Hand-over after the visit to the automation group of a vehicle maker.

They want a full-size humanoid robot that walks on two legs and has two arms and hands. It will carry light parts, inspect, and help at assembly stations laid out for adults. They will take 50 a year for their own lines, and their own technicians will look after them.

What it must do:
- Carry 2 kg in each hand, with the grip 500 mm out from the shoulder.
- Set parts down on a bench 900 mm high, 400 mm ahead of the shoulder.
- Use handles and tools made for people.
- Walk at 0.8 m/s on level, dry floors.
- Pass doorways 800 mm wide and 2,000 mm high.
- Weigh 65 kg with its battery.
- Run for 2 hours on a charge at a mean draw of 400 W.

Supply and safety:
- 48 V nominal and never above 60 V, so that their staff may work on it.
- Their chargers end in a two-pole GX16 plug and give 5 A.
- One person changes the battery with one hand tool in 3 minutes.
- A stop control cuts power to the motors, while the computers keep recording.
- People stand within arm's reach. No finger may get into the drive parts.
- For set-up and repair it hangs from a hoist by two chains.

Service: technicians change a joint's drive with hand tools, and the store should hold few kinds.

Environment: indoors, 10 to 35 °C, some dust, no washing down.

Our side: we have a general machine shop with turning, milling, sheet work, welding and plastics printing. Regular suppliers do castings, forgings, mouldings, gears, motors, bearings, electronics, rubber, heat treatment and coating.

The designer's answer:

**What the joints have to hold**

I start with a mass budget by link, in kg: head 1.3, torso 13.9, pelvis 7.5, each arm 4.9, each leg 18.8. That adds up to about 70, already over the 65 asked. I size the joints for 70.

Stations for adults call for adult proportions. I take a height of 1,750 mm, shoulders at 1,420, a thigh of 438 and a shank of 390. The arm is 260 mm to the elbow and 235 to the wrist, and the grip lies 85 beyond, so it reaches 580.

- **Shoulder, arm level.** 2 kg at 580 mm, 1.4 kg of forearm and hand at about 460 and 3.5 kg of shoulder and upper arm at about 120 make 22 N·m.
- **Hip roll, on one leg.** The hips are 320 mm apart. Trunk and arms (32.5 kg) hang 160 mm from the standing hip, the other leg 320 mm: (32.5 × 0.16 + 18.8 × 0.32) × 9.81 = 110 N·m, or 116 with both hands loaded.
- **Knee, at the bench.** With straight legs the hand gets only 257 mm ahead of the shoulder at 900 mm height. If the robot sinks by 150 mm, it gets 447. The knees then bend 70° and stand 237 mm ahead of the line from hip to ankle. Each takes 63 kg × 9.81 / 2 × 0.237 = 73 N·m.

**Few kinds of drive**

I want joints that give way when a foot lands. A strain-wave gear of 100:1 would be slimmer, but the rotor's inertia counts with the square of the ratio, so it would feel 16 times heavier than at 25:1. I choose large-bore frameless motors with planetary reducers, each in a turned housing with a crossed roller bearing at the output. An encoder on the rotor and one on the output feed a driver board at the back.

| Module | Ratio | Rated / peak, N·m | Joints |
|---|---|---|---|
| Large, 120 mm | 25 | 85 / 237 | hip pitch, knee |
| Medium, 96 mm | 30 | 68 / 190 | hip yaw, waist |
| Hip roll, 96 mm | 56 | 124 / 213 | hip roll |
| Small, 70 mm | 36 | 24 / 69 | shoulder, arm yaw, elbow, ankle |

Neither the Medium nor the Large could stand on one leg all day, since 110 N·m is above both ratings. So hip roll gets a third gear stage in a housing 18 mm longer. The 320 mm between the hips comes from the two hip pitch modules, which lie back to back in the pelvis.

Neck and forearm roll use a bought 52 mm servo. That makes 21 modules and four servos for 25 axes. Each hand has six small worm-gear drives, one for each digit and one that swings the thumb across the palm. If a load hangs in the fingers, four share 20 N, so each takes 5 N at about 62 mm, or 0.3 N·m against 0.5 rated. In a pinch the thumb would need 1.2, its peak.

**Knee and ankle: keep the weight high**

A motor on the knee axis would be the simplest. But 3.4 kg at 438 mm from the hip instead of 242 adds 0.45 kg·m² to every swing of the leg, and puts a 120 mm drum at the knee. I set the module 196 mm higher and drive the knee through a 40 mm crank and a rod, as a parallelogram.

The price is dead centre. The knee turns 140°, so I place the crank 20° from dead centre at both ends, where the rod's lever is only 13.7 mm. The controller limits the rod to 12 kN. That gives 164 N·m at the ends and the full 237 from 10° to 130°.

The rod runs 35 mm inboard of the thigh's middle, so 12 kN bends the thigh frame with 422 N·m. At its waist, an I section 42 × 38 mm with flanges down to 5 mm, that makes about 190 MPa with the direct load. 7075 yields near 500, but its life at that peak is to be tested. The rod alone puts about 21 kN on the inner knee bearing, which is rated at 27; the body's load on one leg comes on top and is still to be worked out.

At the ankle, one Small module per axis would hold the body's 690 N only 35 mm ahead of the joint. I let two modules in the shank work together through 47 mm cranks and rods on a heel lever of 40 mm. They pull together for pitch and against each other for roll. With the foot level they give about 41 N·m rated, or 60 mm, and 117 at peak. The joint itself is a steel cross in bronze bushes.

**Frame, covers and how they are made**

The torso is a box. Two 5 mm plates, cut by laser, are joined by a waist plate, trussed webs, the battery tray, shoulder plates and a neck deck. Every member is dowelled to the front plate.

At 50 robots a year most links are needed 50 or 100 times, and they carry bearing seats that must be machined anyway. Castings would add patterns and save little, so most links are milled from 7075 plate or block and anodised. Where I can, one link serves both legs. The leg's pins and axles that we make ourselves are 42CrMo4, turned; the knee and crank pins are hardened and ground.

The covers are mostly curved and nearly all different, so moulds make no sense for 50 sets. They are sintered in PA12 with 2.5 mm walls and painted. M3 screws hold most of them to the links.

**Energy and cables**

A pack of 13 cells in series, 48 V and 19 Ah, holds 912 Wh and reaches 54.6 V when full. It lies across the chest and slides out to the right on guide pins, off a blind-mate socket, with the hatch as its handle. Two captive M4 screws hold it.

Six trunks leave the power board for arms, legs, waist and neck, and run on from module to module. T-shaped plugs keep the current for later joints off each board. Loops outside the hips, waist and shoulders give slack, and bushings and clips keep the pull off the plugs. The bushings sit in slots, so a finished harness can be laid in.

**Assembly and service**

Modules are built and calibrated on the bench. Then come pelvis, torso, head, legs and arms, with each link's cables plugged before its covers close. The knee rod goes into the shank's fork from behind and is pushed up into the crank's, and its pins have an M6 thread for a puller. A module comes out with hand tools once its covers and the next link are off. For the hip yaw, the cup that holds the module must be unscrewed as well, and for the arm yaw the shoulder roll module comes out first. At the hip pitch, the waist and the shoulder pitch the frame's rear plate must come off too.

**Check against the brief**

- **2 kg in each hand at 500 mm:** to be checked on weighed parts, brakes included. On estimated masses the arm holds it at 580 mm, if the load hangs in the fingers. The shoulder uses 22 of 24 N·m and hip roll 116 of 124, so there is little left for a heavier tool. The brakes named below may use that up: 10 mm on each hip pitch module alone adds about 7 N·m to hip roll. On one leg, a single loaded arm stretched out to the free side takes hip roll to about 139, which it holds only briefly, so the controller must put the free foot down in time. Pinching 2 kg is missed: the thumb needs a stronger drive, rated above 1.2 N·m, which makes it thicker, and its room in the hand is to be worked out.
- **Bench, 400 mm ahead at 900 mm:** met, 447 mm with the knees bent, at 73 of 85 N·m.
- **Handles and tools:** to be tested.
- **Inspection:** head and chest have a depth camera each; whether these see enough for the buyer's parts is to be tested.
- **0.8 m/s:** to be tested. A swinging knee needs about 300°/s on average and has 624.
- **Doorway:** met, 1,750 mm high and about 580 wide over the hip cables, with the forearms held forward.
- **65 kg:** missed by about 5 kg. More than half of the weight is in the legs. I know no cheap cure: will the buyer take 70 kg, plus the brakes named below?
- **2 hours at 400 W:** 912 / 400 = 2.3 h on paper with a new pack; to be tested. A pack that has lost an eighth of its capacity falls short, and after how many charges that happens is to be worked out. The brakes named below draw current while they are open, and 2 hours leave only 56 W for all of them.
- **Under 60 V:** 54.6 V when full; the surge from braking on a full pack is to be tested. If it can pass 60 V, the power board needs a braking resistor.
- **GX16 at 5 A:** met; the socket and its fuse are rated at 7 A.
- **Battery change:** one hex key and two screws, but the right arm must first be lifted clear of the hatch. The 3 minutes are to be tested.
- **Stop:** met by the circuit, to be tested. It opens the motor rail and leaves the computers on. A button on the back alone would be out of reach for someone in front, so a second one sits on the chest, wired in series. A safe stop is missed: there are no brakes, so a stopped robot sinks or falls; people must keep clear, or it must hang. Every joint module needs a spring-applied brake, which also holds legs and arm while the battery is out but in the arms slips under a firm push, and a timed relay must keep the legs powered until both feet are down. The relay's time, the brakes' added length and weight, and the joint loads with them, are to be worked out.
- **Fingers:** met on the thigh's inner side, where a 92 mm disc on the crank shuts the 86 mm window. Missed behind the knee, where the covers stay open so that it can fold, and at the ankle, where about 70 mm of the rods stand open below the shin covers. A flexible sleeve must close each of these gaps; whether it folds small enough for the knee's 140° and still keeps a pressing finger off the drive parts is to be tested.
- **Hoist:** met in strength: two M8 eye bolts on the neck deck carry 35 kg each, and DIN 580 allows 140 in straight pull. A spreader beam must come with the robot, as the chains would press on the head without it; it is still to be drawn.
- **Drive change with hand tools:** met, though three kinds of joint need the frame opened.
- **Few kinds of drive:** met, five for the body and one type of actuator in the hands, or two with the stronger thumb drive. Some modules differ in dowels or in a fused plug, and the Small ones in the brake, which may slip in an arm but not in an ankle.
- **10 to 35 °C and dust:** output and rotor bearings are sealed. The fans blow out through the back and draw unfiltered air in through the torso's other openings, so dust there is to be tested, and so is the drives' heat at 35 °C.

The model below doesn't have the brakes, the timed relay, the sleeves, the spreader beam and the stronger thumb drive yet. I won't release it before they are in; the weight waits for the buyer's answer.

design.py (build123d, millimetres) builds the pieces and their assembly, and ends with product, the parts list, where each made piece names the folder of its shop programs. Part 1 of 5:

FILE: design.py
"""Adult-size electric humanoid: 25 body axes and two hands of six drives each, on milled links under printed shells."""

import functools
import math
from bisect import bisect
from collections import defaultdict
from contextlib import contextmanager
from dataclasses import dataclass, replace
from itertools import accumulate

from build123d import *


# ================================================================ Skeleton. The robot faces -y; limbs are drawn for its left, +x.
KNEE_Z = 470
HIP_X, HIP_Z = 160, 908
HIP_TILT = 25  # the hip pitch axes slope down and outward
HIP_PITCH_Y = 25
WAIST_Z = 1034
SHOULDER_X, SHOULDER_Z = 205, 386  # above the waist
NECK_Y, NECK_Z = -40, 528  # pitch axis, from the waist; it lies forward so that the chin clears the collar
UPPER_ARM, FOREARM = 260, 235
DRUM_Z = 196  # knee motor, above the knee
SHANK = 390
ANKLE_Z = 81.5

RANGES = {"waist": (-60, 60), "neck yaw": (-60, 60), "neck pitch": (-30, 30), "shoulder pitch": (-60, 170), "shoulder roll": (-10, 150), "arm yaw": (-90, 90), "elbow": (0, 130),
          "forearm roll": (-90, 90), "hip pitch": (-30, 110), "hip roll": (-25, 40), "hip yaw": (-45, 45), "knee": (0, 140), "ankle pitch": (-45, 35), "ankle roll": (-25, 25),
          "thumb swing": (0, 90), "finger": (0, 85), "thumb": (-15, 45)}  # from upright, with hanging arms

ARM_POSE = {"left": (7, 16, 10, 16, -55), "right": (91, 73, 0, 81, -20)}
HAND_POSE = {"left": (20, 48, 58, 64, 8, 55), "right": (46, 50, 58, 68, 18, 6)}
KNEE_POSE = 5
NECK_POSE = 4

# ================================================================ Screws, by their diameter
PITCH = {2: 0.4, 2.5: 0.45, 3: 0.5, 4: 0.7, 5: 0.8, 6: 1, 8: 1.25}
CLEARANCE = {2: 2.4, 2.5: 2.9, 3: 3.4, 4: 4.5, 5: 5.5, 6: 6.6, 8: 9}
COUNTERBORE = {2.5: 5, 3: 6, 4: 7.5, 5: 9, 6: 10.5}
CAP_HEAD = {2.5: (4.5, 2), 3: (5.5, 2.5), 4: (7, 3), 5: (8.5, 4), 6: (10, 5)}  # ISO 4762: head, key
BUTTON_HEAD = {3: (5.7, 1.65, 2), 4: (7.6, 2.2, 2.5), 6: (10.5, 3.3, 4)}  # ISO 7380: head, height, key
BUTTON_WELL = (11.5, 3.5)  # for the head of an M6
LENGTHS = (6, 8, 10, 12, 14, 16, 20, 22, 25, 30, 35, 40)
TAPPED = {3: 7, 4: 10.5, 5: 13, 6: 14}  # depth of blind threads
SINK = 0.2  # of a head under the face
LEAD_IN = 0.5
PRESS = 0.02
SLIP = 0.025  # play of a keyed seat, which retaining compound fills
GAP = 1  # between two links
DOWEL = {3: 10, 4: 12, 5: 12}  # lengths; half is pressed into one piece, and the other slips over it
DOWEL_ROOM = 1.5  # under a pin in a blind hole

# ================================================================ Cords: two fine-stranded cores with 0.3 to 0.4 of ETFE, a CAN pair in the gap beside them, and a polyurethane sheath
LEG_CORE, LEG_SHEATH = 4, 1  # 6 mm2
ARM_CORE, ARM_SHEATH = 2.7, 0.8  # 2.5 mm2, for the waist and the ankles too
LEG_CORD, ARM_CORD = round(2 * (LEG_CORE + LEG_SHEATH)), round(2 * (ARM_CORE + ARM_SHEATH))
BATTERY_LEAD = 6.5  # a single silicone core of 10 mm2 for each pole
CORD_ROOM = 0.6  # a slot is so much wider than the cord that is laid in through it


# ================================================================ Joint modules. The axis is z, the housing's front lies at z = 0 and the output looks up.
@dataclass(frozen=True)
class Socket:
    """A bus socket on a board's edge. x runs inward from that edge."""
    name: str
    body: tuple  # length, width, height
    pins: tuple  # for power: minus, plus
    hole: float
    cord: float  # the thickest trunk that its plug is moulded on
    reach: float  # the trunk passes so far outside the board
    bus: tuple = ()  # a socket of its own for CAN: x from, x to, y from, y to

    level = property(lambda s: s.body[2] - s.cord / 2 - 1)  # of the trunk


XT30 = Socket("Bus socket", (12, 13.6, 5.2), ((10.5, 0.8), (10.5, -4.2)), 1.9, ARM_CORD, 7)  # XT30PW (2+2)
XT60 = Socket("Heavy socket", (20, 15.6, 8.2), ((18, -3.6), (18, 3.6)), 2.7, LEG_CORD, 7.5, (5.5, 13.2, -17, -9))  # XT60PW, beside a JST PH
TEE, FUSE = 10, (11.5, 13, 5.6)  # half the length of a plug along the trunk; the holder of a low-profile mini fuse, from the trunk's axis


@dataclass(frozen=True)
class Module:
    name: str
    drive: str  # names its motor, reducer, housing and encoder rod
    d: float
    bearing: tuple  # crossed rollers: bore, outside, width
    proud: float  # the bearing stands out of the housing and centres the link that carries the module
    plate: float  # thickness of that link
    mount: tuple  # screw and dowel, bolt circle
    out: tuple  # screw, bolt circle, dowel, pilot
    gear: tuple  # reducer: length of the output stage, diameter of the input stage, sun shaft
    motor: tuple  # stator, stack, end winding, air gap, rotor bore
    ball: tuple  # rear rotor bearing: name, bore, outside
    nose_ball: tuple  # the front one, in the reducer's nose
    board: float
    socket: Socket
    ratio: int
    torque: tuple  # of the motor: rated, peak
    rpm: int
    efficiency: float
    stages: int = 2  # of the reducer
    extra: float = 0  # length that a third stage and wider planets add to the reducer
    last_stage: tuple = ()  # of such a reducer: pitch diameters of ring and sun, number of planets, their width

    pitch = property(lambda m: (m.bearing[0] + m.bearing[1]) / 2)
    rim = property(lambda m: m.pitch - 2)  # what bears on the inner ring
    throat = property(lambda m: m.pitch + 2)  # what bears on the outer ring
    face = property(lambda m: m.plate + GAP)  # of the output
    bearing_z = property(lambda m: m.proud - m.bearing[2])
    carrier_z = property(lambda m: m.proud - m.bearing[2] / 2)
    planet_z = property(lambda m: m.bearing_z - 0.35 * m.gear[0])  # the carrier's back
    bulkhead_z = property(lambda m: m.bearing_z - m.gear[0] - m.extra)
    stack_z = property(lambda m: m.bulkhead_z - BULKHEAD - 1 - m.motor[2])
    rotor_z = property(lambda m: m.stack_z - m.motor[1] - ROTOR_OVER)  # its rear end
    web_z = property(lambda m: m.rotor_z + ROTOR_WEB)  # where the hub stops on the sun shaft
    nose_z = property(lambda m: m.web_z + 1)
    rear_z = property(lambda m: m.stack_z - m.motor[1] - m.motor[2] - 2)
    shield_z = property(lambda m: m.rear_z - SHIELD)
    ledge_z = property(lambda m: m.shield_z - LEDGE)
    board_z = property(lambda m: m.ledge_z - BOARD_PAD)
    cap_z = property(lambda m: m.board_z - BOARD - CAP_HEIGHT)
    ball_z = property(lambda m: m.shield_z + 2)
    magnet_z = property(lambda m: m.board_z + 2)  # face of the output's magnet
    track_z = property(lambda m: m.board_z + 1.3)  # face of the rotor's ring magnet, 0.4 from its chip
    boss_z = property(lambda m: m.track_z + TRACK[1])  # the hub's end
    rear_circle = property(lambda m: (m.d + m.motor[0]) / 2)
    key_circle = property(lambda m: m.bearing[1] - 12)
    thread = property(lambda m: 2 * m.out[0] + 0.3)  # depth of the carrier's
    board_circle = property(lambda m: m.board - 7)
    key = property(lambda m: (m.gear[2] / 4, 0.6 * m.gear[2]))  # of the sun shaft: width, and the keyway's floor from the axis
    board_screws = property(lambda m: circle_of(m.board_circle, 2, 90))
    leads = property(lambda m: [polar(m.board_circle / 2, a) for a in LEAD_ANGLES])
    thermistor = property(lambda m: [polar(m.board_circle / 2 + s * 0.8, THERMISTOR_ANGLE) for s in (1, -1)])  # its two leads


BULKHEAD, SHIELD, LEDGE, BOARD_PAD, BOARD, CAP_HEIGHT, CAP_WALL, CAP_SEAT = 3, 3, 2.5, 0.5, 1.6, 5.4, 1.5, 2
LEDGE_WIDTH, LEAD_HOLE = 7, 4
ROTOR_OVER, ROTOR_WEB, BALL_WIDTH, PILOT_HEIGHT = 2, 4, 5, 3
KEY_PIN, ENCODER_ROD, MAGNET, LEAD, THIN_LEAD = 5, 4, 2, 1.6, 0.5
TRACK, MAGNET_SLEEVE = (30, 1.5), (6, 4.5)  # diameters and lengths
REAR_DOWEL, REAR_DOWEL_ANGLE, THERMISTOR_ANGLE = (3, 12), 67.5, 120
SHIELD_ANGLES, REAR_ANGLES, LEAD_ANGLES = (45, 135, 225, 315), (45, 90, 135, 225, 270, 315), (-14, 0, 14)
# Motors, reducers and roller bearings are ordered to these sizes
LARGE = Module("Large", "Large", 120, (70, 100, 13), 2, 8, (5, 110), (6, 56, 5, 25), (18, 60, 12), (110, 20, 6, 83, 68), ("6803", 17, 26), ("6802", 15, 24), 74, XT60, 25, (3.6, 10), 2600, 0.95)
MEDIUM = Module("Medium", "Medium", 96, (50, 80, 13), 2, 8, (4, 88), (5, 38, 4, 18), (16, 44, 12), (85, 23, 5.5, 63, 51), ("6803", 17, 26), ("6802", 15, 24), 74, XT60, 30, (2.4, 6.7), 2600, 0.95)
SMALL = Module("Small", "Small", 70, (40, 56, 8), 1.5, 6, (3, 63), (4, 30, 3, 14), (13, 27, 8), (60, 15, 4.5, 43, 33), ("6801", 12, 21), ("6800", 10, 19), 54, XT30, 36, (0.75, 2.1), 3600, 0.92, stages=3)  # 3 x 3 in the nose, then 4
HIP_ROLL = replace(MEDIUM, drive="Hip roll", ratio=56, torque=(2.4, 4.1), rpm=4900, efficiency=0.93, stages=3, extra=18, last_stage=(72, 24, 5, 16))
SERVO_D, SERVO_L, SERVO_FACE, SERVO_OUT, SERVO_PILOT = 52, 44, 46, 34, 8  # bought actuator of neck and forearm, from its back
SERVO_REAR_CIRCLE, SERVO_OUT_CIRCLE, SERVO_PLUG = 40, 18, (-23, 5, 12)

# ================================================================ Pelvis and hips, from the hip centres
HIP_REACH = 66  # hip centre to the pitch module's output
HIP_RING = (64, 16, 40, 29)  # half width, thickness, places of the edge screws and dowels
CHEEK = 6
PELVIS_TOP = (46, 110, 119)  # half width, underside, top
PELVIS_TOP_SCREWS, PELVIS_TOP_DOWELS = (-32, 0, 32), (-16, 16)
HIP_BRACKET = 12
ROLL_Y = 69  # front of the roll module, which looks backward
YAW_Z = -142  # front of the yaw module, which looks down
CUP_R, CUP_BACK, CUP_TOP, CUP_FLUTES = 58, 56, -88, range(-70, 71, 20)
YOKE_FRONT, YOKE_BACK, YOKE_R, YOKE_FOOT = 50, ROLL_Y + HIP_ROLL.plate, 52, (30, -133, 8)
YOKE_RELIEF = (61, -78, -57)  # behind the yaw module's plug, which parts in 7: floor, bottom, top
YOKE_FLANK = math.asin((YOKE_R - YOKE_FOOT[2]) / math.hypot(*YOKE_FOOT[:2])) - math.atan2(YOKE_FOOT[0], -YOKE_FOOT[1])  # its slope
YOKE_SCREWS, YOKE_DOWELS = [(x, z) for x in (-29, 29) for z in (-100, -132)], [(-29, -116), (29, -116)]

# ================================================================ Legs, from the knee
THIGH_HALF, THIGH_TOP, THIGH_LEDGE, THIGH_FLANGE, THIGH_CAP_D = 19, 278, 11.5, (31, 33), 112
THIGH_SCREWS, THIGH_DOWELS = [(x, y) for x in (-25, 25) for y in (-26, 26)], [(0, -28), (0, 28)]
KNEE_CRANK, KNEE_CRANK_ANGLE, KNEE_PLATE, KNEE_HUB = 40, 20, 10, 37
KNEE_ROD, KNEE_ROD_HALF, KNEE_EYE, KNEE_BUSH = 9, 10, 14, 10  # the bushes stand out of the rod on both sides
KNEE_FORK, KNEE_TINE, KNEE_FORK_FLOOR = KNEE_BUSH + 0.4, 5, KNEE_EYE + GAP  # each eye lies in a fork: its gap, its outer tine, its floor from the pin
KNEE_FORKED = KNEE_PLATE + KNEE_FORK + KNEE_TINE
KNEE_BRIDGE = [(-37, 26, 8), (-37, 10, 8)]  # carries the cheek's tine
KNEE_PIN, KNEE_PIN_NOSE, KNEE_PIN_TIGHT, KNEE_PIN_PLAY, KNEE_PIN_BOSS = 16, 14, 0.04, 0.02, 13
CRANK_DISC = 92  # the crank's tine, which shuts the thigh's inner window
CRANK_CLOCK = 60  # turns the module's dowels away from the pin
SPACER_BORE, SPACER_PIN = 36, 4
KNEE_BEARING, KNEE_CUP, KNEE_SEAL = (20, 42, 15), 12, 0.3  # 32004, back to back
KNEE_SEAT = KNEE_BEARING[1] - PRESS
SHANK_HALF, AXLE_SEAT = 20, 4
KNEE_SCREWS = [(y, z) for y in (-28, 2) for z in (-71, -102)]
ANKLE_MOTORS = {"upper": (1, -5, -190), "lower": (-1, -20, -270)}  # side that it looks to, y, z
ANKLE_RODS = {"upper": 207, "lower": 127}  # between the balls
ANKLE_CRANK, ANKLE_CRANK_THICK = 47, 8  # longer than the heel's lever, so that it stays far from dead centre
CRANK_PIN, CRANK_PIN_SEAT, CRANK_PIN_HEAD, CRANK_PIN_SHOULDER, CRANK_PIN_TIGHT = 8, 12, (14, 1), 1, 0.03
CRANK_CIRCLIP = (7.6, 0.9, 1.2)  # DIN 471 8 x 0.8
HEEL_BALL, HEEL_CANT = (28, 40, -6), 5  # from the ankle; its pin slopes outward, to share the rod end's tilt between both ways of roll
HEEL_PIN, CLEVIS = (6, 36), (20, 6, 14, 16)  # gap, outer cheek, depth under the pin, width
ROD_END = (12, 15.88, 24, 9, 42)  # M8, ISO 12240-4 series K: width, ball, eye, eye's width, length
ROD_D, ROD_THREAD, ROD_GRIP, NUT = 12, 25, 14, 4
YOKE_GAP, CROSS_PIN, CROSS_JOURNAL, CROSS_LENGTH = 28, 10, 12, 32
LUG = 12
SOLE, FOOT_PLATE = 8, 8
FOOT_TOP = SOLE + FOOT_PLATE - ANKLE_Z
FOOT_OUTLINE = [(-55, -175, 42), (55, -175, 42), (55, 75, 42), (-55, 75, 42)]
TOE_SCREWS, HEEL_SCREWS = [(-14, -23), (14, -23)], [(x, y) for x in (-15, 15) for y in (24, 40)]

# ================================================================ Torso, from the waist
TORSO_HALF, TORSO_PLATE, TORSO_SIDE = 52, 5, 124
WAIST_SCREWS, TRAY_SCREWS, DECK_SCREWS, SHOULDER_SCREWS = (-33, -11, 11, 33), (-95, -56, 56, 95), (-70, 0, 70), (-66, -18, 18)
WAIST_DOWELS, TRAY_DOWELS, DECK_DOWELS, SHOULDER_DOWELS = (-22, 22), (-35, 35), (-35, 35), (-40, 6)
WEB, WEB_TOP, WEB_CHORD, WEB_STRUT = 8, 199, 14, 7  # a truss on each side joins the two plates, from the waist plate to under the tray
WEB_NODES, WEB_SCREWS, WEB_DOWELS, WEB_FOOT_SCREWS = (14, 72, 130, 188), (28, 58, 116, 150, 191), (132, 172), (-26, 26)
TRAY_Z, TRAY, DECK_Z, DECK = 208, 8, 431, 8  # top faces and thicknesses
SHOULDER_PLATE, SHOULDER_SKIRT = 10, 72  # it reaches down to just over the battery
BATTERY, KEEPER = (232, 98, 104), 4  # it slides out to the right, with the right hatch for a handle
BATTERY_LUG, BATTERY_FLANGE, BATTERY_SCREWS = (-38, 38), 4, (-22, 22)  # two captive screws hold the pack's flange to the tray's edge
GUIDE, GUIDE_Z, FLANGE_PIN = (8, 21, 7), (215, 295), (4, 14, 3.5)  # the pack's pointed pins: diameter, length, point. All four bear before the socket's nose meets it
GUIDE_PLAY, NOSE_PLAY, NOSE_LEAD_IN = 0.2, 0.4, 1.5  # across a pin; on each side of the nose
BATTERY_SOCKET, BATTERY_NOSE, BATTERY_SOCKET_SCREWS, SOCKET_FLANGE = (-34, 262), (10, 12, 28), (-22, 22), 2.5
HATCH_SCREWS = [(-30, 296), (30, 296)]
HANDLE_SCREWS = [*HATCH_SCREWS, (-13, 232), (13, 232)]  # two lie in the finger grip
SCREW_CAGE = (11, 7.8, 14, 4.4)  # in the handle, round each of the pack's screws: outside, bore, depth, hole for the key
COMPUTER = (110, 84, 32)
COMPUTER_Z, COMPUTER_SCREWS = 336, [(x, z) for x in (-60, 60) for z in (-30, 30)]
LUG_THICK = 3  # of the computers' and the sensor's feet
FAN, FAN_THICK, FAN_PITCH, FAN_AT = 50, 15, 40, [(-90, 338), (90, 338)]  # they draw from the room above the battery
POWER_BOARD, POWER_Z, POWER_POST = (160, 86), 155, 6
BOARD_SOCKETS = {"left": (0, XT60), "bottom": (90, XT60), "right": (180, XT60), "top": (270, XT30)}  # left arm, waist, right arm, neck
LEG_TERMINALS, TERMINAL, TERMINAL_PITCH, BOOT = (66, -30), (10, 6.5), 14, (8, 18)  # the boot's height and its sleeve
LEG_BUS_HEADER = (60, -18)
CHEST_STOP_HEADER = (72, -16)
TERMINAL_PINS = [(s * TERMINAL_PITCH / 2 + 4.43 * i, 4.43 * k) for s in (1, -1) for i in (-1, 0, 1) for k in (-1, 0, 1)]  # of a pair of REDCUBE terminals
FAN_HEADER, STOP_HEADER, SWITCH_HEADER, CHARGE_HEADER, BUS_HEADER, COMPUTER_HEADER = (62, 38), (47, 39), (-70, 28), (70, 27), (25, 39), (-13, 36)
POWER_SCREWS = [(-75, 38), (75, 38), (-32, -38), (32, -38)]
CAMERA, CAMERA_SCREWS = (90, 25, 25), (-22.5, 22.5)
CHEST_CAMERA_Z, CAMERA_POST = 248, 30
POST_FLATS, POST_THREAD, CAMERA_THREAD = 5.5, 6, 7  # M3 hexagon standoffs carry the chest camera
SENSOR_Z, SENSOR_SCREWS = 119, (-15, 15)
STOP_Z, STOP_Y = 240, 123
CHEST_STOP_AT = (-90, -123, 330)  # a second stop button, beside the front computer
SWITCH_AT, CHARGE_AT, PANEL, PANEL_HOLE = (92, 111, 158), (-92, 111, 158), 3, 16.2  # power button and charging socket
EYES = [(-88, 36), (88, 36)]
NECK_FOOT = 6
HEAD_SHELF_Z, HEAD_SHELF, HEAD_SHELF_HALF, HEAD_POST = 85, 8, 76, 8  # from the yaw axis, at the height of the pitch axis
HEAD_SCREWS = (-14, 14)
HEAD_CAMERA_Y = -113
EAR_Y, EAR_GRIP = -10, 5.5

# ================================================================ Arms: shoulder pieces from the shoulder, the others from the elbow
SHOULDER_NECK = (20, 10)  # round through the torso's shell, flat beside the shoulder
SHOULDER_ROLL_Y, SHOULDER_ARM = 28, 9
SHOULDER_MOUNT = replace(SMALL, plate=8)  # the yoke's plate carries the arm's whole pitch moment between its cable ports
SHOULDER_BACK = SHOULDER_ROLL_Y + SHOULDER_MOUNT.plate
SHOULDER_BOSS = (44, SHOULDER_MOUNT.plate - SMALL.plate)  # the bracket reaches into that plate, to the module's output: diameter, height
YOKE_ROOT = 2  # radius between that plate and the foot
SHOULDER_FOOT, YOKE_HALF, YOKE_PORT, GROMMET = (-42, -49), 36.5, (30, -34), 10
ARM_DISC, ARM_DISC_D, ARM_PORT = 8, 101, (13, 41)  # its ports: diameter, and distance from the axis
ARM_SCREWS, ARM_DOWELS, ARM_HEAD = [(23, -11), (23, 11)], [(23, -19), (23, 19)], 24
ELBOW_X, ELBOW_R = 23, 40
ELBOW_RING, ELBOW_POCKET, ELBOW_ROOT = 73, SMALL.d + 1, 1  # the arm frame's eye, the bore of its collar, and the radius at the foot of each
ARM_STEP = (3, 104)  # in the frame's outer face: depth, upper end
FOREARM_CHEEK, FOREARM_FOOT = (32.3, 41), (-61, -68)
HAND_CONTROLLER, LID_ANGLE = 36, 45
TUBE, TUBE_BORE, TUBE_END, WRIST_D, WRIST, WRIST_STUB = 34, 25, 6, 60, 4, 14

# ================================================================ Hands, from the wrist; fingers from their knuckles
KNUCKLES = {"index": (-30, -97), "middle": (-10, -99), "ring": (10, -95), "little": (30, -88)}
KNUCKLE_ROOM = 10.5
PHALANX, FINGER_WIDTH, FINGER_HALF = 42, 18, 8.5
DRIVE_HALF, DRIVE_SIDE, DRIVE_L = 7, 5, 44  # a finger's drive: half height, half width, length
FINGER_DRIVE_SCREW = 26
LINK_PIN, LINK_THICK, KEY, FINGER_HUB = (4.5, 4.2), 1.5, 4, 8
FINGER_PIN, FINGER_EYE, LINK_PIN_L = 2, 2.3, 10
KNURL = (2.1, 3.5)  # on one end of a finger's pins, which bites in the nylon; the eyes run on the smooth shank
PAD, PALM_PAD = 1, (-16.5, 16, -63)  # rubber on what grips; the palm's lies here
PADS = {"Tip pad": (10, 8), "Phalanx pad": (16, 11), "Palm pad": (20, 34)}
THUMB_AXIS, THUMB_KNUCKLE, THUMB_TILT = (-8, -38, -30), (31, -27), 15
THUMB_RESTS = (0, 45, 90)  # swings at which the palm is relieved for the closed thumb
PALM_SPLIT = 7
PALM_SCREWS = [(-20, -61), (20, -59)]
LEAD_WAY = [(-11, -12), (11, -12), (22, -22), (33, -34), (34, -46), (14, -53), (-14, -56), (-34, -55), (-34, -42), (-14, -38), (8, -37), (8, -23), (-11, -23)]  # in the palm

# ================================================================ Skins. Rows: z, x from, x to, front, back, fullness (2 an ellipse, 6 nearly square)
WALL = 2.5
SEAM = 0.3  # half the gap between two shells
BOSS, WELL = 10, 6.4  # round a shell screw
HEAD_ROWS = [(-62, -24, 24, -106, -56, 2.2), (-44, -49, 49, -119, 8, 2.2), (-12, -69, 69, -126, 58, 2.2), (30, -82, 82, -129, 84, 2.3), (78, -87, 87, -128, 94, 2.3),
             (126, -81, 81, -115, 87, 2.3), (160, -62, 62, -90, 64, 2.2), (180, -37, 37, -58, 35, 2.1), (188, -10, 10, -23, 1, 2)]
COLLAR_ROWS = [(388, -66, 66, -98, 64, 2.8), (408, -66, 66, -87, 63, 2.6), (428, -64, 64, -70, 60, 2.3), (446, -58, 58, -52, 54, 2.2), (463, -46, 46, -42, 46, 2), (482, -42, 42, -41, 42, 2), (497, -42, 42, -41, 42, 2)]
TORSO_ROWS = [(2, -72, 72, -65, 66, 4), (46, -98, 98, -78, 80, 3.6), (96, -124, 124, -88, 96, 3.8), (136, -142, 142, -94, 106, 4.4), (172, -143, 143, -104, 113, 4.3), (211, -143, 143, -112, 117, 4.2),
              (256, -143, 143, -117, 120, 4.2), (318, -143, 143, -120, 120, 4.2), (368, -142, 142, -112, 113, 4.2), (411, -137, 137, -90, 96, 4.2), (434, -126, 126, -68, 74, 4.2),
              (442, -104, 104, -56, 64, 3.6), (446, -80, 80, -46, 56, 3)]
HIP_ROWS = [(-98, -62, 62, -62, 64, 2.1), (-87, -62, 62, -62, 66, 2.1), (-79, -55, 55, -55, 80, 2.4), (-45, -53, 53, -52, 84, 3), (0, -53, 53, -49, 86, 4.6), (20, -49, 49, -48, 86, 4.6),
            (37, -38, 38, -45, 86, 4.6), (48, -23, 23, -41, 86, 4.6), (53, -8, 8, -33, 86, 4.6)]
THIGH_ROWS = [(-44, -51, 51, -46, 26, 6.8), (-20, -52, 52, -62, 43, 6.8), (0, -52, 52, -65, 48, 6.8), (30, -52, 52, -65, 40, 5.5), (62, -52, 52, -66, 27, 5), (100, -56, 57, -69, 36, 5), (135, -62, 66, -75, 48, 5.5),
              (165, -64, 68, -79, 65, 6), (196, -64, 68, -80, 72, 6), (225, -64, 68, -75, 68, 6), (250, -62, 66, -61, 57, 6), (268, -56, 58, -48, 47, 4.5), (277, -48, 48, -42, 42, 3.5)]
SHIN_ROWS = [(-327, -50, 50, -42, 57, 5), (-300, -53, 53, -61, 59, 5), (-270, -55, 55, -65, 61, 5), (-235, -55, 55, -63, 62, 5.8), (-195, -55, 55, -60, 63, 6.8), (-150, -54, 54, -58, 47, 6.5), (-105, -50, 50, -59, 34, 4.5),
             (-60, -45, 45, -60, 19, 4.5)]
FOOT_ROWS = [(FOOT_TOP, -55, 55, -175, 75, 4), (-55, -54, 54, -171, 75, 3.9), (-45, -53, 53, -148, 74, 4), (-35, -52, 52, -108, 72, 4.6), (-25, -50, 50, -66, 68, 5.5)]
SHOULDER_ROWS = [(-110, -50, 50, -50, 50, 2.1), (-70, -49, 49, -49, 51, 2.6), (-35, -48, 48, -47, 52, 3.6), (0, -48, 48, -45, 52, 4), (20, -44, 44, -43, 51, 4), (36, -33, 33, -39, 48, 4),
                 (44.5, -19, 19, -31, 42, 3.6), (48, -7, 7, -19, 30, 3)]
ARM_ROWS = [(4, -41.5, 30.5, -34, 37, 5), (30, -42, 31, -35, 41, 5.2), (64, -42, 31.5, -29, 42, 4.4), (86, -44, 38, -35, 44, 3.3), (114, -48, 47, -46, 48, 2.4), (143, -50, 50, -50, 50, 2.1)]
CUFF_ROWS = [(-95, -46, 46, -43, 46, 2.6), (-66, -47, 47, -33, 46, 3.6), (-40, -48, 48, -36, 43, 5.5), (0, -48, 48, -41, 41, 6), (20, -48, 48, -36, 36, 6), (34, -48, 48, -23, 23, 6), (41, -47, 47, -7, 7, 6)]
FOREARM_ROWS = [(-230.5, -30, 30, -30, 30, 2), (-200, -33, 33, -33, 33, 2.1), (-150, -39, 39, -39, 39, 2.2), (-115, -42, 42, -41, 42, 2.3), (-96, -42, 42, -41, 42, 2.3)]
PALM_ROWS = [(-90, -12, 13, -43, 43, 6), (-65, -16, 15, -44, 44, 5), (-40, -19, 17, -38, 41, 4), (-16, -22, 22, -28, 30, 2.4), (-0.3, -23, 23, -24, 24, 2)]
THUMB_ROWS = [(9, -11, 10, -9.5, 9.5, 3.6), (28, -17, 10, -11.5, 11.5, 3.2), (44, -16, 10, -10.5, 10.5, 3.2), (50, -11, 5, -6, 6, 2.4)]
# The pelvis has flat facets. Rows: z, half width, half width of the front, front, back
PELVIS_ROWS = [(-68, 53, 46, -28, 78), (-3, 83, 74, -64, 108), (52, 109, 91, -82, 114), (93, 125, 100, -67, 108), (123, 62, 46, -54, 103)]

# Where shells part, and their raised panels: outlines as seen from the front (the half at +x) or from the side
TORSO_SPLIT, BELT_Z, THIGH_SPLIT_Z, SHIN_SPLIT = 6, 135, 74, -8
BELLY_LINE = [(0, 259), (55, 259), (94, 246), (131, BELT_Z), (170, BELT_Z)]
BREASTPLATE = [(0, 279), (56, 278), (103, 260), (128, 291), (138, 344), (116, 428), (72, 441), (46, 396), (0, 396)]
BREAST_BORDER = [(0, 268), (55, 267), (106, 247), (136, 288), (144, 350), (130, 420), (0, 420)]  # a lower step round it
NECKLINE = [(38, 404), (62, 450)]
SHIELD_PANEL = [(40, 48, 34), (63, 98, 60), (70, 150, 40), (56, 232), (0, 232)]
BELLY_GROOVES, FLANK_LINE = [(226, 42), (213, 44), (154, 58)], [(102, 126), (76, 58), (36, 24)]
APRON_SEAM = 2
APRON = [(44, -67, 4), (72, -3, 0), (89, 52, 0), (97, 92, 4), (58, 113, 3), (36, 95, 40)]
THIGH_PANEL = [(0, -16), (27, -16), (27, 98), (11, 118), (11, 172), (6, 178), (0, 178)]
SHIN_PANEL = [(0, -112), (20, -112), (30, -100), (30, -64), (0, -64)]
SHIN_VENTS = (-124, -135, -146)
VISOR_LINE = [(-150, -38, 0), (-99, -36, 10), (-88, 10, 40), (-86, 100, 40), (-66, 140, 40), (-10, 160, 60), (44, 166, 10), (56, 200, 0), (-150, 200, 0)]
HATCH, HATCH_FRAME, GRIP = (51, 197, 315), 7, (22, 223, 241)  # half width, bottom, top
GROOVE = (1.4, 0.8)  # width and depth of a panel line
CHIN_RIM = [(-150, -36, 0), (-101, -34, 0), (-90, 50, 0), (-79, 46, 3), (-79, 6, 40), (-92, -46, 12), (-150, -48, 0)]
COLLAR_LINE = [(25, 408), (44, 452)]
THIGH_LINE, THIGH_CREASE, KNEE_CREASE, WINDOW_RIM = [(-8, 134), (-17, 88), (-38, 36)], 187, -22, (124, 134)
SHOULDER_CREASE = -46
KNEE_CAP_D, KNEE_CAP_X = 96, 50.5
WINDOWS, DISH_X = (114, 84), 47  # outer and inner side of the thigh drum

# Shell screws: where each meets its link, and the way that it comes from
RIGHT, LEFT, FRONT, BACK, UP, DOWN = (1, 0, 0), (-1, 0, 0), (0, -1, 0), (0, 1, 0), (0, 0, 1), (0, 0, -1)
TORSO_EDGE = TORSO_HALF + TORSO_PLATE / 2
PELVIS_FRONT, PELVIS_BACK = HIP_PITCH_Y - HIP_RING[0] - CHEEK, HIP_PITCH_Y + HIP_RING[0] + CHEEK
BELLY_STEPS = ((62, 36), (104, 112))
FIXINGS = {
    "pelvis front": [((s * x, PELVIS_FRONT + CHEEK / 2, PELVIS_TOP[2] - (x - PELVIS_TOP[0]) / 2), (s, 0, 2)) for s in (1, -1) for x in (70, 90)],
    "pelvis back": [((x, PELVIS_BACK, z), BACK) for z in (-6, 102) for x in (-56, 56)],
    "hip": [((s * (CUP_R - 1), -4, -93), (s, 0, 0)) for s in (1, -1)] + [((0, 1 - CUP_R, -93), FRONT)],
    "thigh front": [((s * THIGH_FLANGE[0], -15, 272), (s, 0, 0)) for s in (1, -1)] + [((THIGH_HALF, -15, 96), RIGHT)],
    "thigh back": [((s * THIGH_FLANGE[0], 15, 272), (s, 0, 0)) for s in (1, -1)] + [((4, 21, 92), BACK)],
    "shin front": [((s * SHANK_HALF, y, z), (s, 0, 0)) for s in (1, -1) for y, z in ((-33, -122), (-17, -316))],
    "shin back": [((0, 11, -96), BACK), ((0, 12, -320), BACK)],
    "foot": [((x, y, FOOT_TOP), UP) for x, y in ((-30, -130), (30, -130), (0, 63))],
    "chest": [((s * TORSO_SIDE, -TORSO_EDGE, z), (s, 0, 0)) for s in (1, -1) for z in (172, 334)],
    "back": [((s * TORSO_SIDE, TORSO_EDGE, z), (s, 0, 0)) for s in (1, -1) for z in (172, 334)],
    "belly": [((s * x, -TORSO_EDGE, z), (s, 0, 0)) for s in (1, -1) for x, z in BELLY_STEPS],
    "loin": [((s * x, TORSO_EDGE, z), (s, 0, 0)) for s in (1, -1) for x, z in BELLY_STEPS],
    "hatch": [((BATTERY[0] / 2 + KEEPER, y, z), RIGHT) for y, z in HATCH_SCREWS],
    "handle": [((BATTERY[0] / 2, y, z), RIGHT) for y, z in HANDLE_SCREWS],
    "collar": [((x, 30, DECK_Z), UP) for x in (-40, 40)],
    "helmet": [((HEAD_SHELF_HALF, EAR_Y + y, HEAD_SHELF_Z + HEAD_SHELF / 2), RIGHT) for y in (-6, 6)],
    "visor": [((s * 30, -93, HEAD_SHELF_Z + 5), (s, 0, 0)) for s in (1, -1)],
    "shoulder front": [((s * YOKE_HALF, -11, sum(SHOULDER_FOOT) / 2), (s, 0, 0)) for s in (1, -1)],
    "shoulder back": [((x, SHOULDER_BACK, sum(SHOULDER_FOOT) / 2), BACK) for x in (-14, 14)],
    "arm front": [((x, -17, z), FRONT) for x, z in ((21.5, 76), (23, 118))],
    "arm back": [((x, 17, z), BACK) for x, z in ((21.5, 76), (23, 118))],
    "cuff": [((FOREARM_CHEEK[1], 0, -42), RIGHT), ((-28, 0, sum(FOREARM_FOOT) / 2), LEFT)],
    "forearm": [((s * TUBE / 2, 0, -132), (s, 0, 0)) for s in (1, -1)] + [((0, -TUBE / 2, -172), FRONT)],
    "forearm lid": [((0, TUBE / 2, -136), BACK), ((0, TUBE / 2, -190), BACK)],
}
# On a limb's inner side, a tab of one shell lies under the other, and a tapping screw shuts their seam. By the shell that it passes: the places of the tabs' faces
SEAM_SCREWS = {"shoulder back": [(-45.5, 6, -61)], "arm back": [(-43.5, 12, 117)], "thigh front": [(-58, -17, 128)]}
TAB, TAB_SCREW = (5, 5, 8), (2, 6.5)  # half width, thickness, root; the screw's grip and length
# Where a trunk cable leaves a shell, a bushing grips it; a slot to the shell's edge lets the finished harness in. On the left: shell, seat, way out, cord, slot
GLANDS = {"loin": ("loin", (86, 80, 61), (0.7, 0.2, -0.7), LEG_CORD, (-44, -28, -52)), "pelvis top": ("pelvis back", (78, 76, 120), (0.85, 0, 0.5), LEG_CORD, (25, 0, -43)),
          "pelvis rear": ("pelvis back", (33, 115, 5), (0.6, 0.75, -0.2), LEG_CORD, (43, -31, 13)), "chest": ("chest", (112, -17, 443), (0.2, 0.2, 0.96), ARM_CORD, (0, 26, -5)),
          "shoulder": ("shoulder back", (YOKE_PORT[0], 51, YOKE_PORT[1]), BACK, ARM_CORD, (0, 0, 28))}
BUSHINGS = {LEG_CORD: (19, 16.8, 2.4, 22, 7, 10), ARM_CORD: (12.7, 11.4, 2.4, 15.5, 6.4, 9.6)}  # by the cord: hole, its flats, panel, head, its height, tail
ELBOW_PORT = ((-33, -36, -12), (0.2, -0.3, -0.9), 9)
# Clips hold the cables that flex, so that no plug is pulled. On the left: the screw's place, its way out, the way from the cable to it, cord
CLIPS = {"flank": ((YOKE_R / math.cos(YOKE_FLANK) - 54 * math.tan(YOKE_FLANK), 71, -54), (1, 0, -math.tan(YOKE_FLANK)), DOWN, LEG_CORD),
         "hip": ((33, YOKE_FRONT, -52), FRONT, UP, LEG_CORD), "drum": ((68, 30, 252), RIGHT, FRONT, LEG_CORD), "thigh": ((THIGH_HALF, 0, 92), RIGHT, FRONT, ARM_CORD),
         "shank": ((SHANK_HALF + KNEE_PLATE, -13, -76), RIGHT, BACK, ARM_CORD), "elbow": ((0, 0, FOREARM_FOOT[0]), UP, FRONT, 4)}
CLIP = (1.2, 10, 2.6, 8)  # band, width, both legs, from the cable's side to the screw


# ================================================================ Drawing aids
ADD, CUT, KEEP, APART = Mode.ADD, Mode.SUBTRACT, Mode.INTERSECT, Mode.PRIVATE
ORIGIN = (0, 0, 0)
FROM_TOP = (Align.CENTER, Align.CENTER, Align.MAX)


def polar(r, angle):
    return r * math.cos(math.radians(angle)), r * math.sin(math.radians(angle))


def circle_of(d, count=6, start=30):
    return [polar(d / 2, start + k * 360 / count) for k in range(count)]


def both_sides(half):
    """A whole outline from its half at +x."""
    return [*half, *((-p[0], *p[1:]) for p in half[::-1] if p[0])]


def rounded(corners, radius=0):
    """A face from corners (u, v) or (u, v, radius)."""
    points, ends, edges = [Vector(*c[:2]) for c in corners], [], []
    for k, (corner, here) in enumerate(zip(corners, points)):
        r = corner[2] if len(corner) > 2 else radius
        a, b = (points[k - 1] - here).normalized(), (points[(k + 1) % len(points)] - here).normalized()
        half = math.radians(a.get_angle(b)) / 2
        r *= half < 1.56
        ends.append((here + a * (r / math.tan(half)), here + b * (r / math.tan(half))))
        if r:
            edges.append(Edge.make_three_point_arc(ends[-1][0], here + (a + b).normalized() * (r / math.sin(half) - r), ends[-1][1]))
    edges += [Edge.make_line(p[1], q[0]) for p, q in zip(ends, ends[1:] + ends[:1]) if (p[1] - q[0]).length > 1e-6]
    return Face(Wire(edges))


def wrapped(circles):
    """A face inside a band laid anticlockwise round circles (u, v, radius); a negative radius bends it inward."""
    lines, edges = [], []
    for (u, v, r), (p, q, s) in zip(circles, circles[1:] + circles[:1]):
        out = math.degrees(math.atan2(q - v, p - u) - math.acos((r - s) / math.hypot(p - u, q - v)))
        lines.append((out, Vector(u, v) + Vector(*polar(r, out)), Vector(p, q) + Vector(*polar(s, out))))
    for (u, v, r), before, after in zip(circles, lines[-1:] + lines, lines):
        turn = (after[0] - before[0]) % 360 - 360 * (r < 0)
        if r:
            edges.append(Edge.make_three_point_arc(before[2], Vector(u, v) + Vector(*polar(r, before[0] + turn / 2)), after[1]))
        edges.append(Edge.make_line(after[1], after[2]))
    return Face(Wire(edges))


def disc(d, u=0, v=0):
    return Face(Wire.make_circle(d / 2, Plane((u, v, 0))))


def oblong(u0, u1, v0, v1, radius=0):
    return rounded([(u0, v0), (u1, v0), (u1, v1), (u0, v1)], radius)


def slab(sketch, axis, start, end, mode=ADD):
    """Extrudes sketches in (y, z), (x, z) or (x, y) along x, y or z."""
    plane = {"x": Plane.YZ.offset(min(start, end)), "y": Plane.XZ.offset(-max(start, end)), "z": Plane.XY.offset(min(start, end))}[axis]
    return extrude([plane * face for face in (sketch if isinstance(sketch, list) else [sketch])], abs(end - start), dir=plane.z_dir, mode=mode)


def turned(corners, mode=ADD, at=Plane.XY):
    """Revolves corners (r, z) or (r, z, chamfer) about z."""
    points, path = [Vector(c[0], 0, c[1]) for c in corners], []
    for k, (corner, here) in enumerate(zip(corners, points)):
        path += [here + (points[(k + s) % len(points)] - here).normalized() * corner[2] for s in (-1, 1)] if len(corner) > 2 else [here]
    return revolve(at * Face(Wire.make_polygon(path)), Axis(at.origin, at.z_dir), mode=mode)


def facing(origin, way, x_way=None):
    return Plane(origin, x_way or (UP if abs(way[2]) < 0.9 else RIGHT), way)


def holes(plane, points, d, depth):
    with Locations(*[plane.location * Pos(*p) for p in points]):
        Cylinder(d / 2, depth, align=FROM_TOP, mode=CUT)


def screw_holes(plane, points, screw, depth, sunk=True):
    holes(plane, points, CLEARANCE[screw], depth)
    if sunk:
        holes(plane, points, COUNTERBORE[screw], screw + SINK)


def seat(plane, d, depth):
    """A bore with its lead-in."""
    turned([(0, 0), (d / 2 + LEAD_IN, 0), (d / 2, -LEAD_IN), (d / 2, -depth), (0, -depth)], CUT, plane)


def turned_over(plane, z=0):
    return Plane(plane.origin + plane.z_dir * z, plane.x_dir, -plane.z_dir)


def dowel_holes(plane, points, d):
    """Blind and tight."""
    holes(plane, points, d - PRESS, DOWEL[d] / 2 + DOWEL_ROOM)


def carry_module(m, plane, dowels=(0,)):
    """In the link that carries a module whose front lies on plane. A foil picked at assembly makes it press the bearing's outer ring by 0.05; the foil is left out."""
    screw, circle = m.mount
    seat(turned_over(plane), m.bearing[1], m.proud)
    holes(plane.offset(m.plate), [(0, 0)], m.throat, m.plate)
    screw_holes(plane.offset(m.plate), circle_of(circle), screw, m.plate)
    if dowels:
        holes(plane.offset(m.plate), [polar(circle / 2, a) for a in dowels], screw + PRESS, m.plate)


def take_output(m, plane, thick, sunk=True):
    """In the link that lies with plane on a module's output."""
    screw, circle, dowel, pilot = m.out
    holes(plane.offset(thick), [(0, 0)], pilot, thick)
    holes(turned_over(plane), circle_of(circle, 2, 0), dowel, min(thick, 16))
    screw_holes(plane.offset(thick), circle_of(circle), screw, thick, sunk)


def take_servo(plane, thick):
    holes(plane.offset(thick), [(0, 0)], SERVO_PILOT, thick)
    screw_holes(plane.offset(thick), circle_of(SERVO_OUT_CIRCLE, 4, 45), 3, thick, False)


def gland_plane(name):
    """Its x points along the slot."""
    _, at, out, _, slot = GLANDS[name]
    return facing(at, out, slot)


def shell_threads(*names, depth=TAPPED[3], shift=Location(), mirror_y=False):
    """M3 holes in a link for the screws of those shells."""
    turn = lambda v: (v[0], -v[1] if mirror_y else v[1], v[2])
    with Locations(*[shift * facing(turn(at), turn(way)).location for name in names for at, way in FIXINGS[name]]):
        Cylinder(3 / 2, depth, align=FROM_TOP, mode=CUT)


def clip_thread(name, depth, sides=(1,), shift=Location()):
    (x, y, z), (u, v, w), _, _ = CLIPS[name]
    with Locations(*[shift * facing((s * x, y, z), (s * u, v, w)).location for s in sides]):
        Cylinder(4 / 2, depth, align=FROM_TOP, mode=CUT)


def blend(rows, count):
    """Rows at even steps, on curves that pass through the given ones and never overshoot them."""
    steps = [math.hypot(b[0] - a[0], max(abs(v - u) for u, v in zip(a[1:5], b[1:5]))) for a, b in zip(rows, rows[1:])]
    rates = [[(v - u) / h for u, v in zip(a, b)] for a, b, h in zip(rows, rows[1:], steps)]
    slopes = [rates[0], *([2 * p * q / (p + q) if p * q > 0 else 0 for p, q in zip(a, b)] for a, b in zip(rates, rates[1:])), rates[-1]]
    marks, out = [0, *accumulate(steps)], []
    for i in range(count):
        k = min(bisect(marks, s := i * marks[-1] / (count - 1)), len(steps)) - 1
        t, h = (s - marks[k]) / steps[k], steps[k]
        out.append([(1 + 2 * t) * (1 - t) ** 2 * a + t * (1 - t) ** 2 * h * p + t * t * (3 - 2 * t) * b + t * t * (t - 1) * h * q for a, b, p, q in zip(rows[k], rows[k + 1], slopes[k], slopes[k + 1])])
    return out


def inset(rows, wall, shut):
    """The rows of a body that lies wall inside the given one. It runs 1 past an end that isn't shut."""
    fine = blend(rows, 600)
    low, high = fine[0][0] + (wall if "bottom" in shut else 0), fine[-1][0] - (wall if "top" in shut else 0)
    out, way = [], math.copysign(1, wall)
    for row in fine[:-1:12] + fine[-1:]:
        z = low + (row[0] - fine[0][0]) * (high - low) / (fine[-1][0] - fine[0][0])
        near = [(r, math.sqrt(max(wall ** 2 - (r[0] - z) ** 2, 0))) for r in fine if abs(r[0] - z) <= abs(wall) + 1e-6]
        out.append([z, *(s * max(s * r[i] + reach for r, reach in near) for i, s in zip((1, 2, 3, 4), (way, -way, way, -way))), row[5]])
    out[0][0] -= "bottom" not in shut
    out[-1][0] += "top" not in shut
    return out


def section(z, x0, x1, y0, y1, fullness):
    """Four curves round a row."""
    x, y, pull = (x0 + x1) / 2, (y0 + y1) / 2, (2 ** (-1 / fullness) - 0.5) / 0.375
    middles, corners = [Vector(*p, z) for p in ((x1, y), (x, y1), (x0, y), (x, y0), (x1, y))], [Vector(*p, z) for p in ((x1, y1), (x0, y1), (x0, y0), (x1, y0))]
    return Wire([Edge.make_bezier(a, a + (c - a) * pull, b + (c - b) * pull, b) for a, b, c in zip(middles, middles[1:], corners)])


@functools.cache
def lofted(rows, wall, shut):
    return Solid.make_loft([section(*row) for row in blend(inset(rows, wall, shut) if wall else rows, 2 * len(rows))])


def skin(rows, wall=0.0, shut=""):
    """A smooth solid through rows; with wall, the room inside it."""
    return lofted(tuple(rows), wall, shut if wall else "")


def facets(rows, wall=0.0):
    """The same with flat faces."""
    wires = []
    for k, (z, half, nose, front, back) in enumerate(rows):
        z += wall * ((k == 0) - (k == len(rows) - 1) - 0.6 * (k == len(rows) - 2))
        half, nose, front, back = half - 1.3 * wall, nose - wall, front + 1.2 * wall, back - 1.2 * wall
        side = [(nose, front), (half, front + 0.7 * (half - nose)), (half, back - 0.7 * (half - nose)), (nose, back)]
        wires.append(Wire.make_polygon([(x, y, z) for x, y in side] + [(-x, y, z) for x, y in side[::-1]]))
    return Solid.make_loft(wires, ruled=True)


# ================================================================ Joint module: made pieces
def make_housing(m):
    outer, bearing, stator, nose, web = m.d / 2, (m.bearing[1] - PRESS) / 2, m.motor[0] / 2 + 0.025, m.gear[1] / 2 + 0.5, m.bulkhead_z - BULKHEAD
    with BuildPart() as housing:
        turned([(bearing, 0, LEAD_IN), (outer, 0, LEAD_IN), (outer, m.rear_z, 0.3), (stator, m.rear_z, 0.3), (stator, m.stack_z), (stator - 1.5, m.stack_z),
                (stator - 1.5, web), (nose, web), (nose, m.bulkhead_z, LEAD_IN), (bearing, m.bulkhead_z)])
        holes(Plane.XY, circle_of(m.mount[1]), m.mount[0], 2.5 * m.mount[0] + 1)
        dowel_holes(Plane.XY, [(m.mount[1] / 2, 0)], m.mount[0])
        holes(Plane.XY.offset(m.bulkhead_z), circle_of(m.key_circle, 2, 0), KEY_PIN + 0.5, BULKHEAD)  # the reducer's pins
        holes(turned_over(Plane.XY, m.rear_z), [polar(m.rear_circle / 2, a) for a in REAR_ANGLES], 3, 8)
        if m is SMALL:  # for where it is mounted by its back
            dowel_holes(turned_over(Plane.XY, m.rear_z), [polar(m.rear_circle / 2, -REAR_DOWEL_ANGLE)], REAR_DOWEL[0])
    return housing.part


def make_output_flange(m):
    screw, circle, dowel, pilot = m.out
    hub, top, low = (m.bearing[0] + PRESS) / 2, m.face + PILOT_HEIGHT, m.carrier_z + 0.1
    with BuildPart() as flange:
        turned([(0, top), (pilot / 2 - 0.015, top, LEAD_IN), (pilot / 2 - 0.015, m.face), (m.rim / 2, m.face, 0.3), (m.rim / 2, m.proud), (hub, m.proud), (hub, low, LEAD_IN), (0, low)])
        screw_holes(Plane.XY.offset(m.face), circle_of(circle), screw, m.face - low, False)
        holes(Plane.XY.offset(m.face), circle_of(circle, 2, 0), dowel, m.face - low)
    return flange.part


def make_rotor_hub(m):
    outer, front, sun, boss = m.motor[4] / 2 - 0.015, m.stack_z + ROTOR_OVER, (m.gear[2] + SLIP) / 2, m.ball[1] / 2 + 0.005
    shoulder = m.ball_z + BALL_WIDTH
    with BuildPart() as hub:
        turned([(outer - 2, front + 1.5, 0.3), (outer + 2, front + 1.5, 0.3), (outer + 2, front), (outer, front), (outer, m.rotor_z, LEAD_IN), (boss + 1.3, m.rotor_z), (boss + 1.3, shoulder),
                (boss, shoulder), (boss, m.boss_z, 0.3), (sun, m.boss_z), (sun, m.web_z, LEAD_IN), (outer - 2, m.web_z)])
        slab(oblong(0, m.key[1], -m.key[0] / 2, m.key[0] / 2), "z", m.boss_z, m.web_z, CUT)
    return hub.part


def make_end_shield(m):
    """It slips over the rotor's bearing, so that no force of assembly goes through the balls."""
    outer, spigot, ball, ledge, front = m.d / 2, m.motor[0] / 2, (m.ball[2] + SLIP) / 2, m.board / 2, m.ball_z + BALL_WIDTH
    floor = m.shield_z + 0.5  # clears the ring magnet
    with BuildPart() as shield:
        turned([(ball, front, 0.3), (ball + 2.5, front, 0.3), (ball + 2.5, m.rear_z + 1), (spigot, m.rear_z + 1, 0.3), (spigot, m.rear_z), (outer, m.rear_z), (outer, m.shield_z, 0.3), (ledge, m.shield_z),
                (ledge, m.ledge_z, 0.3), (ledge - LEDGE_WIDTH, m.ledge_z), (ledge - LEDGE_WIDTH, floor), (ball - 1.2, floor), (ball - 1.2, m.ball_z), (ball, m.ball_z)])
        inside, through = Plane.XY.offset(m.rear_z + 1), LEDGE + SHIELD + 1
        screw_holes(turned_over(Plane.XY, m.shield_z), [polar(m.rear_circle / 2, a) for a in REAR_ANGLES], 3, SHIELD, False)
        holes(inside, m.board_screws, 2.5, through)
        holes(inside, [*m.leads, polar(m.board_circle / 2, THERMISTOR_ANGLE)], LEAD_HOLE, through)
        if m is SMALL:
            holes(inside, [polar(m.rear_circle / 2, REAR_DOWEL_ANGLE)], REAR_DOWEL[0] + PRESS, through)
    return shield.part

def make_board_pad(m):
    """Insulates the board from the end shield and passes its heat on."""
    with BuildPart() as pad:
        slab(disc(m.board), "z", 0, BOARD_PAD)
        slab([disc(m.board - 2 * LEDGE_WIDTH - 1), *(disc(2.7, *p) for p in [*m.board_screws, *m.leads, polar(m.board_circle / 2, THERMISTOR_ANGLE)])], "z", 0, BOARD_PAD, CUT)
    return pad.part


def make_encoder_rod(m):
    with BuildPart() as rod:
        slab(disc(ENCODER_ROD), "z", 0, m.carrier_z - 2 - m.magnet_z - MAGNET)
    return rod.part


def make_magnet_sleeve():
    """Centres the output's magnet on the rod."""
    bore, outside, length = (ENCODER_ROD + SLIP) / 2, MAGNET_SLEEVE[0] / 2, MAGNET_SLEEVE[1]
    with BuildPart() as sleeve:
        turned([(bore, 0), (outside, 0), (outside, length, 0.2), (bore, length)])
    return sleeve.part


def make_driver_board(m):
    """Lies on z = 0 and looks backward out of the module."""
    top = Plane.XY.offset(BOARD)
    with BuildPart() as board:
        slab(disc(m.board), "z", 0, BOARD)
        holes(top, m.board_screws, 2.7, BOARD)
        holes(top, m.leads, LEAD + 0.2, BOARD)
        holes(top, [(x, -y) for x, y in m.thermistor], THIN_LEAD + 0.2, BOARD)
        holes(top, [(x - m.board / 2, y) for x, y in m.socket.pins], m.socket.hole, BOARD)
    return board.part


def make_driver_cap(m):
    """Drawn from the board's underside."""
    inner, top, low, edge = m.board / 2 + 0.4, BOARD + CAP_HEIGHT, 0.3 - LEDGE - BOARD_PAD, -m.board / 2
    long, half = m.socket.body[0] + 0.4, m.socket.body[1] / 2 + 0.4
    with BuildPart() as cap:
        turned([(0, top), (inner + CAP_WALL, top, 1.5), (inner + CAP_WALL, low), (inner, low), (inner, top - CAP_WALL, 0.8), (0, top - CAP_WALL)])
        slab([disc(8.4, *p) for p in m.board_screws], "z", BOARD, top - CAP_WALL)
        holes(Plane.XY.offset(top), m.board_screws, CLEARANCE[2.5], top)
        holes(Plane.XY.offset(top), m.board_screws, COUNTERBORE[2.5], CAP_HEIGHT - CAP_SEAT)
        slab(oblong(-m.board, edge + long, -half, half), "z", low, top, CUT)
        if m.socket.bus:
            slab(oblong(-m.board, edge + m.socket.bus[1] + 0.4, m.socket.bus[2] - 0.4, 0), "z", low, top, CUT)
    return cap.part


def make_bearing_cap():
    """Holds the output bearing of a module that is mounted by its back."""
    with BuildPart() as cap:
        slab(disc(SMALL.d + 3), "z", 0, SMALL.plate)
        carry_module(SMALL, Plane.XY, ())
    return cap.part


# ================================================================ Joint module: bought pieces
def make_roller_ring(m, outer):
    middle, race, z0, z1 = m.pitch / 2, 0.2 * m.bearing[2], m.bearing_z, m.proud
    r, edge = middle + (0.25 if outer else -0.25), m.bearing[outer] / 2
    with BuildPart() as ring:
        turned([(r, z0), (edge, z0, LEAD_IN), (edge, z1, LEAD_IN), (r, z1), (r, m.carrier_z + race), (r + race, m.carrier_z), (r, m.carrier_z - race)])
        for z in (z0 + 0.2, z1 - 1)[:2 * outer]:  # the lips of its two seals
            turned([(middle - 0.2, z), (r, z), (r, z + 0.8), (middle - 0.2, z + 0.8)])
    return ring.part


def make_ring_gear(m):
    outer, nose, ball, lip = (m.bearing[1] - PRESS) / 2 - 0.025, m.gear[1] / 2, (m.nose_ball[2] + SLIP) / 2, m.nose_z + BALL_WIDTH
    teeth = (m.last_stage[0] if m.last_stage else m.throat) / 2
    with BuildPart() as case:
        turned([(teeth, m.bearing_z), (outer, m.bearing_z, 0.3), (outer, m.bulkhead_z, LEAD_IN), (nose, m.bulkhead_z), (nose, m.nose_z, LEAD_IN), (ball, m.nose_z, 0.3), (ball, lip), (ball - 1.2, lip),
                (ball - 1.2, lip + 1.5), (nose - 4, lip + 1.5), (nose - 4, m.bulkhead_z + 2), (teeth, m.bulkhead_z + 2)])
        slab([disc(KEY_PIN + 0.5, *p) for p in circle_of(m.key_circle, 2, 0)], "z", m.bulkhead_z - BULKHEAD + 0.2, m.bulkhead_z)
    return case.part


def make_planet_carrier(m):
    screw, circle, dowel, _ = m.out
    hub, back, sun, ring = (m.bearing[0] + PRESS) / 2, m.planet_z, m.gear[2] / 2 + 0.4, m.throat / 2 - 0.4
    planet, count, wide = 0.8 * (ring - sun), 3, back - m.bulkhead_z - 2.4
    if m.last_stage:
        ring, sun, count, wide = m.last_stage[0] / 2 - 0.2, m.last_stage[1] / 2 + 0.2, *m.last_stage[2:]
        planet = ring - sun
    with BuildPart() as carrier:
        turned([(0, m.carrier_z), (hub, m.carrier_z, LEAD_IN), (hub, m.bearing_z), (m.rim / 2, m.bearing_z), (m.rim / 2, back), (0, back)])
        slab([disc(planet, *p) for p in circle_of(2 * ring - planet, count, 0)], "z", back - wide, back)  # planets, teeth
        slab([disc(dowel, *p) for p in circle_of(circle, 2, 0)], "z", m.carrier_z, m.face + PILOT_HEIGHT + 1)
        holes(Plane.XY.offset(m.carrier_z), circle_of(circle), screw, m.thread)
        holes(turned_over(Plane.XY, back), [(0, 0)], ENCODER_ROD + 0.05, m.carrier_z - 2 - back)
    return carrier.part


def make_sun_shaft(m):
    """The rotor's hub stops on the end of its journal. A close, greased land seals its bore round the encoder rod."""
    bore, land, shaft, journal = ENCODER_ROD / 2 + 0.4, ENCODER_ROD / 2 + 0.1, m.gear[2] / 2, m.nose_ball[1] / 2 + 0.005
    front, end, collar = m.planet_z - 0.5, m.magnet_z + MAGNET_SLEEVE[1] + 0.3, m.nose_z + BALL_WIDTH
    stage, stage_z = m.gear[1] / 2 - 4.4, collar + 2
    with BuildPart() as sun:  # the gears in the nose are drawn as one wheel
        turned([(land, front), (shaft, front), (shaft, stage_z + 7), (stage, stage_z + 7), (stage, stage_z), (journal + 1.2, stage_z), (journal + 1.2, collar), (journal, collar), (journal, m.web_z, 0.2),
                (shaft, m.web_z), (shaft, end, LEAD_IN), (bore, end), (bore, front - 8), (land, front - 8)])
        if m.last_stage:  # the middle stage, whose carrier bears the last sun, is drawn as a wheel on this shaft too
            ring, pinion, _, wide = m.last_stage
            wheel, top, low = ring / 2 - 0.4, m.planet_z - wide - 0.4, m.bulkhead_z + 2.4
            turned([(shaft, front), (pinion / 2, front), (pinion / 2, top), (wheel, top), (wheel, low), (shaft, low)])
        slab(oblong(shaft - 1, m.key[1] - 0.15, -m.key[0] / 2, m.key[0] / 2, 0.1), "z", end + 0.6, m.web_z)  # its key
    return sun.part


def make_stator(m):
    """Its phase leads and those of the thermistor in its winding are stranded wire; they are drawn straight."""
    d, stack, over, gap, _ = m.motor
    top, low, coil, lead_z = m.stack_z, m.stack_z - stack, gap / 2 + 1.3, m.stack_z - stack - over + LEAD / 2 + 0.3
    with BuildPart() as stator:
        turned([(gap / 2, top), (coil, top), (coil, top + over, 1), (d / 2 - 2, top + over, 1), (d / 2 - 2, top), (d / 2, top, 0.3), (d / 2, low), (d / 2 - 2, low), (d / 2 - 2, low - over, 1),
                (coil, low - over), (coil, low), (gap / 2, low)])
        for angle in LEAD_ANGLES:
            start, end = sorted((m.board_circle / 2, coil))
            with Locations(Rot(0, 0, angle) * Pos((start + end) / 2, 0, lead_z)):
                Box(end - start + LEAD + 0.4, LEAD + 0.2, LEAD)
            slab(disc(LEAD, *polar(m.board_circle / 2, angle)), "z", m.board_z - BOARD - 0.8, lead_z)
        start, end = sorted((m.board_circle / 2, coil))
        with Locations(Rot(0, 0, THERMISTOR_ANGLE) * Pos((start + end) / 2, 0, lead_z)):
            Box(end - start + LEAD + 0.8, LEAD, LEAD)
        slab([disc(THIN_LEAD, *p) for p in m.thermistor], "z", m.board_z - BOARD - 0.8, lead_z)
    return stator.part


def make_rotor(m):
    outer, inner, front = m.motor[3] / 2 - 0.6, m.motor[4] / 2, m.stack_z + ROTOR_OVER
    with BuildPart() as rotor:
        turned([(inner, front, 0.3), (outer, front), (outer, m.rotor_z), (inner, m.rotor_z)])
    return rotor.part


def make_ring_magnet(m):
    """Two tracks of 32 and 31 pole pairs on a steel back, whose collar fits the hub's end."""
    boss, (outside, thick) = m.ball[1] / 2 + SLIP, TRACK
    with BuildPart() as ring:
        turned([(boss - 1, 0), (outside / 2, 0), (outside / 2, thick), (boss + 1.5, thick), (boss + 1.5, thick + 1.5), (boss, thick + 1.5), (boss, thick), (boss - 1, thick)])
    return ring.part


def make_ball_ring(bore, outside, width, outer):
    """A ring of a ball bearing."""
    r, edge = (bore + 0.34 * (outside - bore) + 0.2 * outer) / 2, (outside if outer else bore) / 2
    with BuildPart() as ring:
        turned([(r, 0), (edge, 0, 0.3), (edge, width, 0.3), (r, width)])
    return ring.part


def make_sleeve(bore, outside, length):
    """Magnets, spacers, shims, pins and plain bushes."""
    with BuildPart() as sleeve:
        turned([(bore / 2, 0), (outside / 2, 0, 0.2), (outside / 2, length, 0.2), (bore / 2, length)])
    return sleeve.part


def make_dowel(d, length):
    with BuildPart() as dowel:
        turned([(0, 0), (d / 2, 0, d / 10), (d / 2, length, d / 10), (0, length)])
    return dowel.part
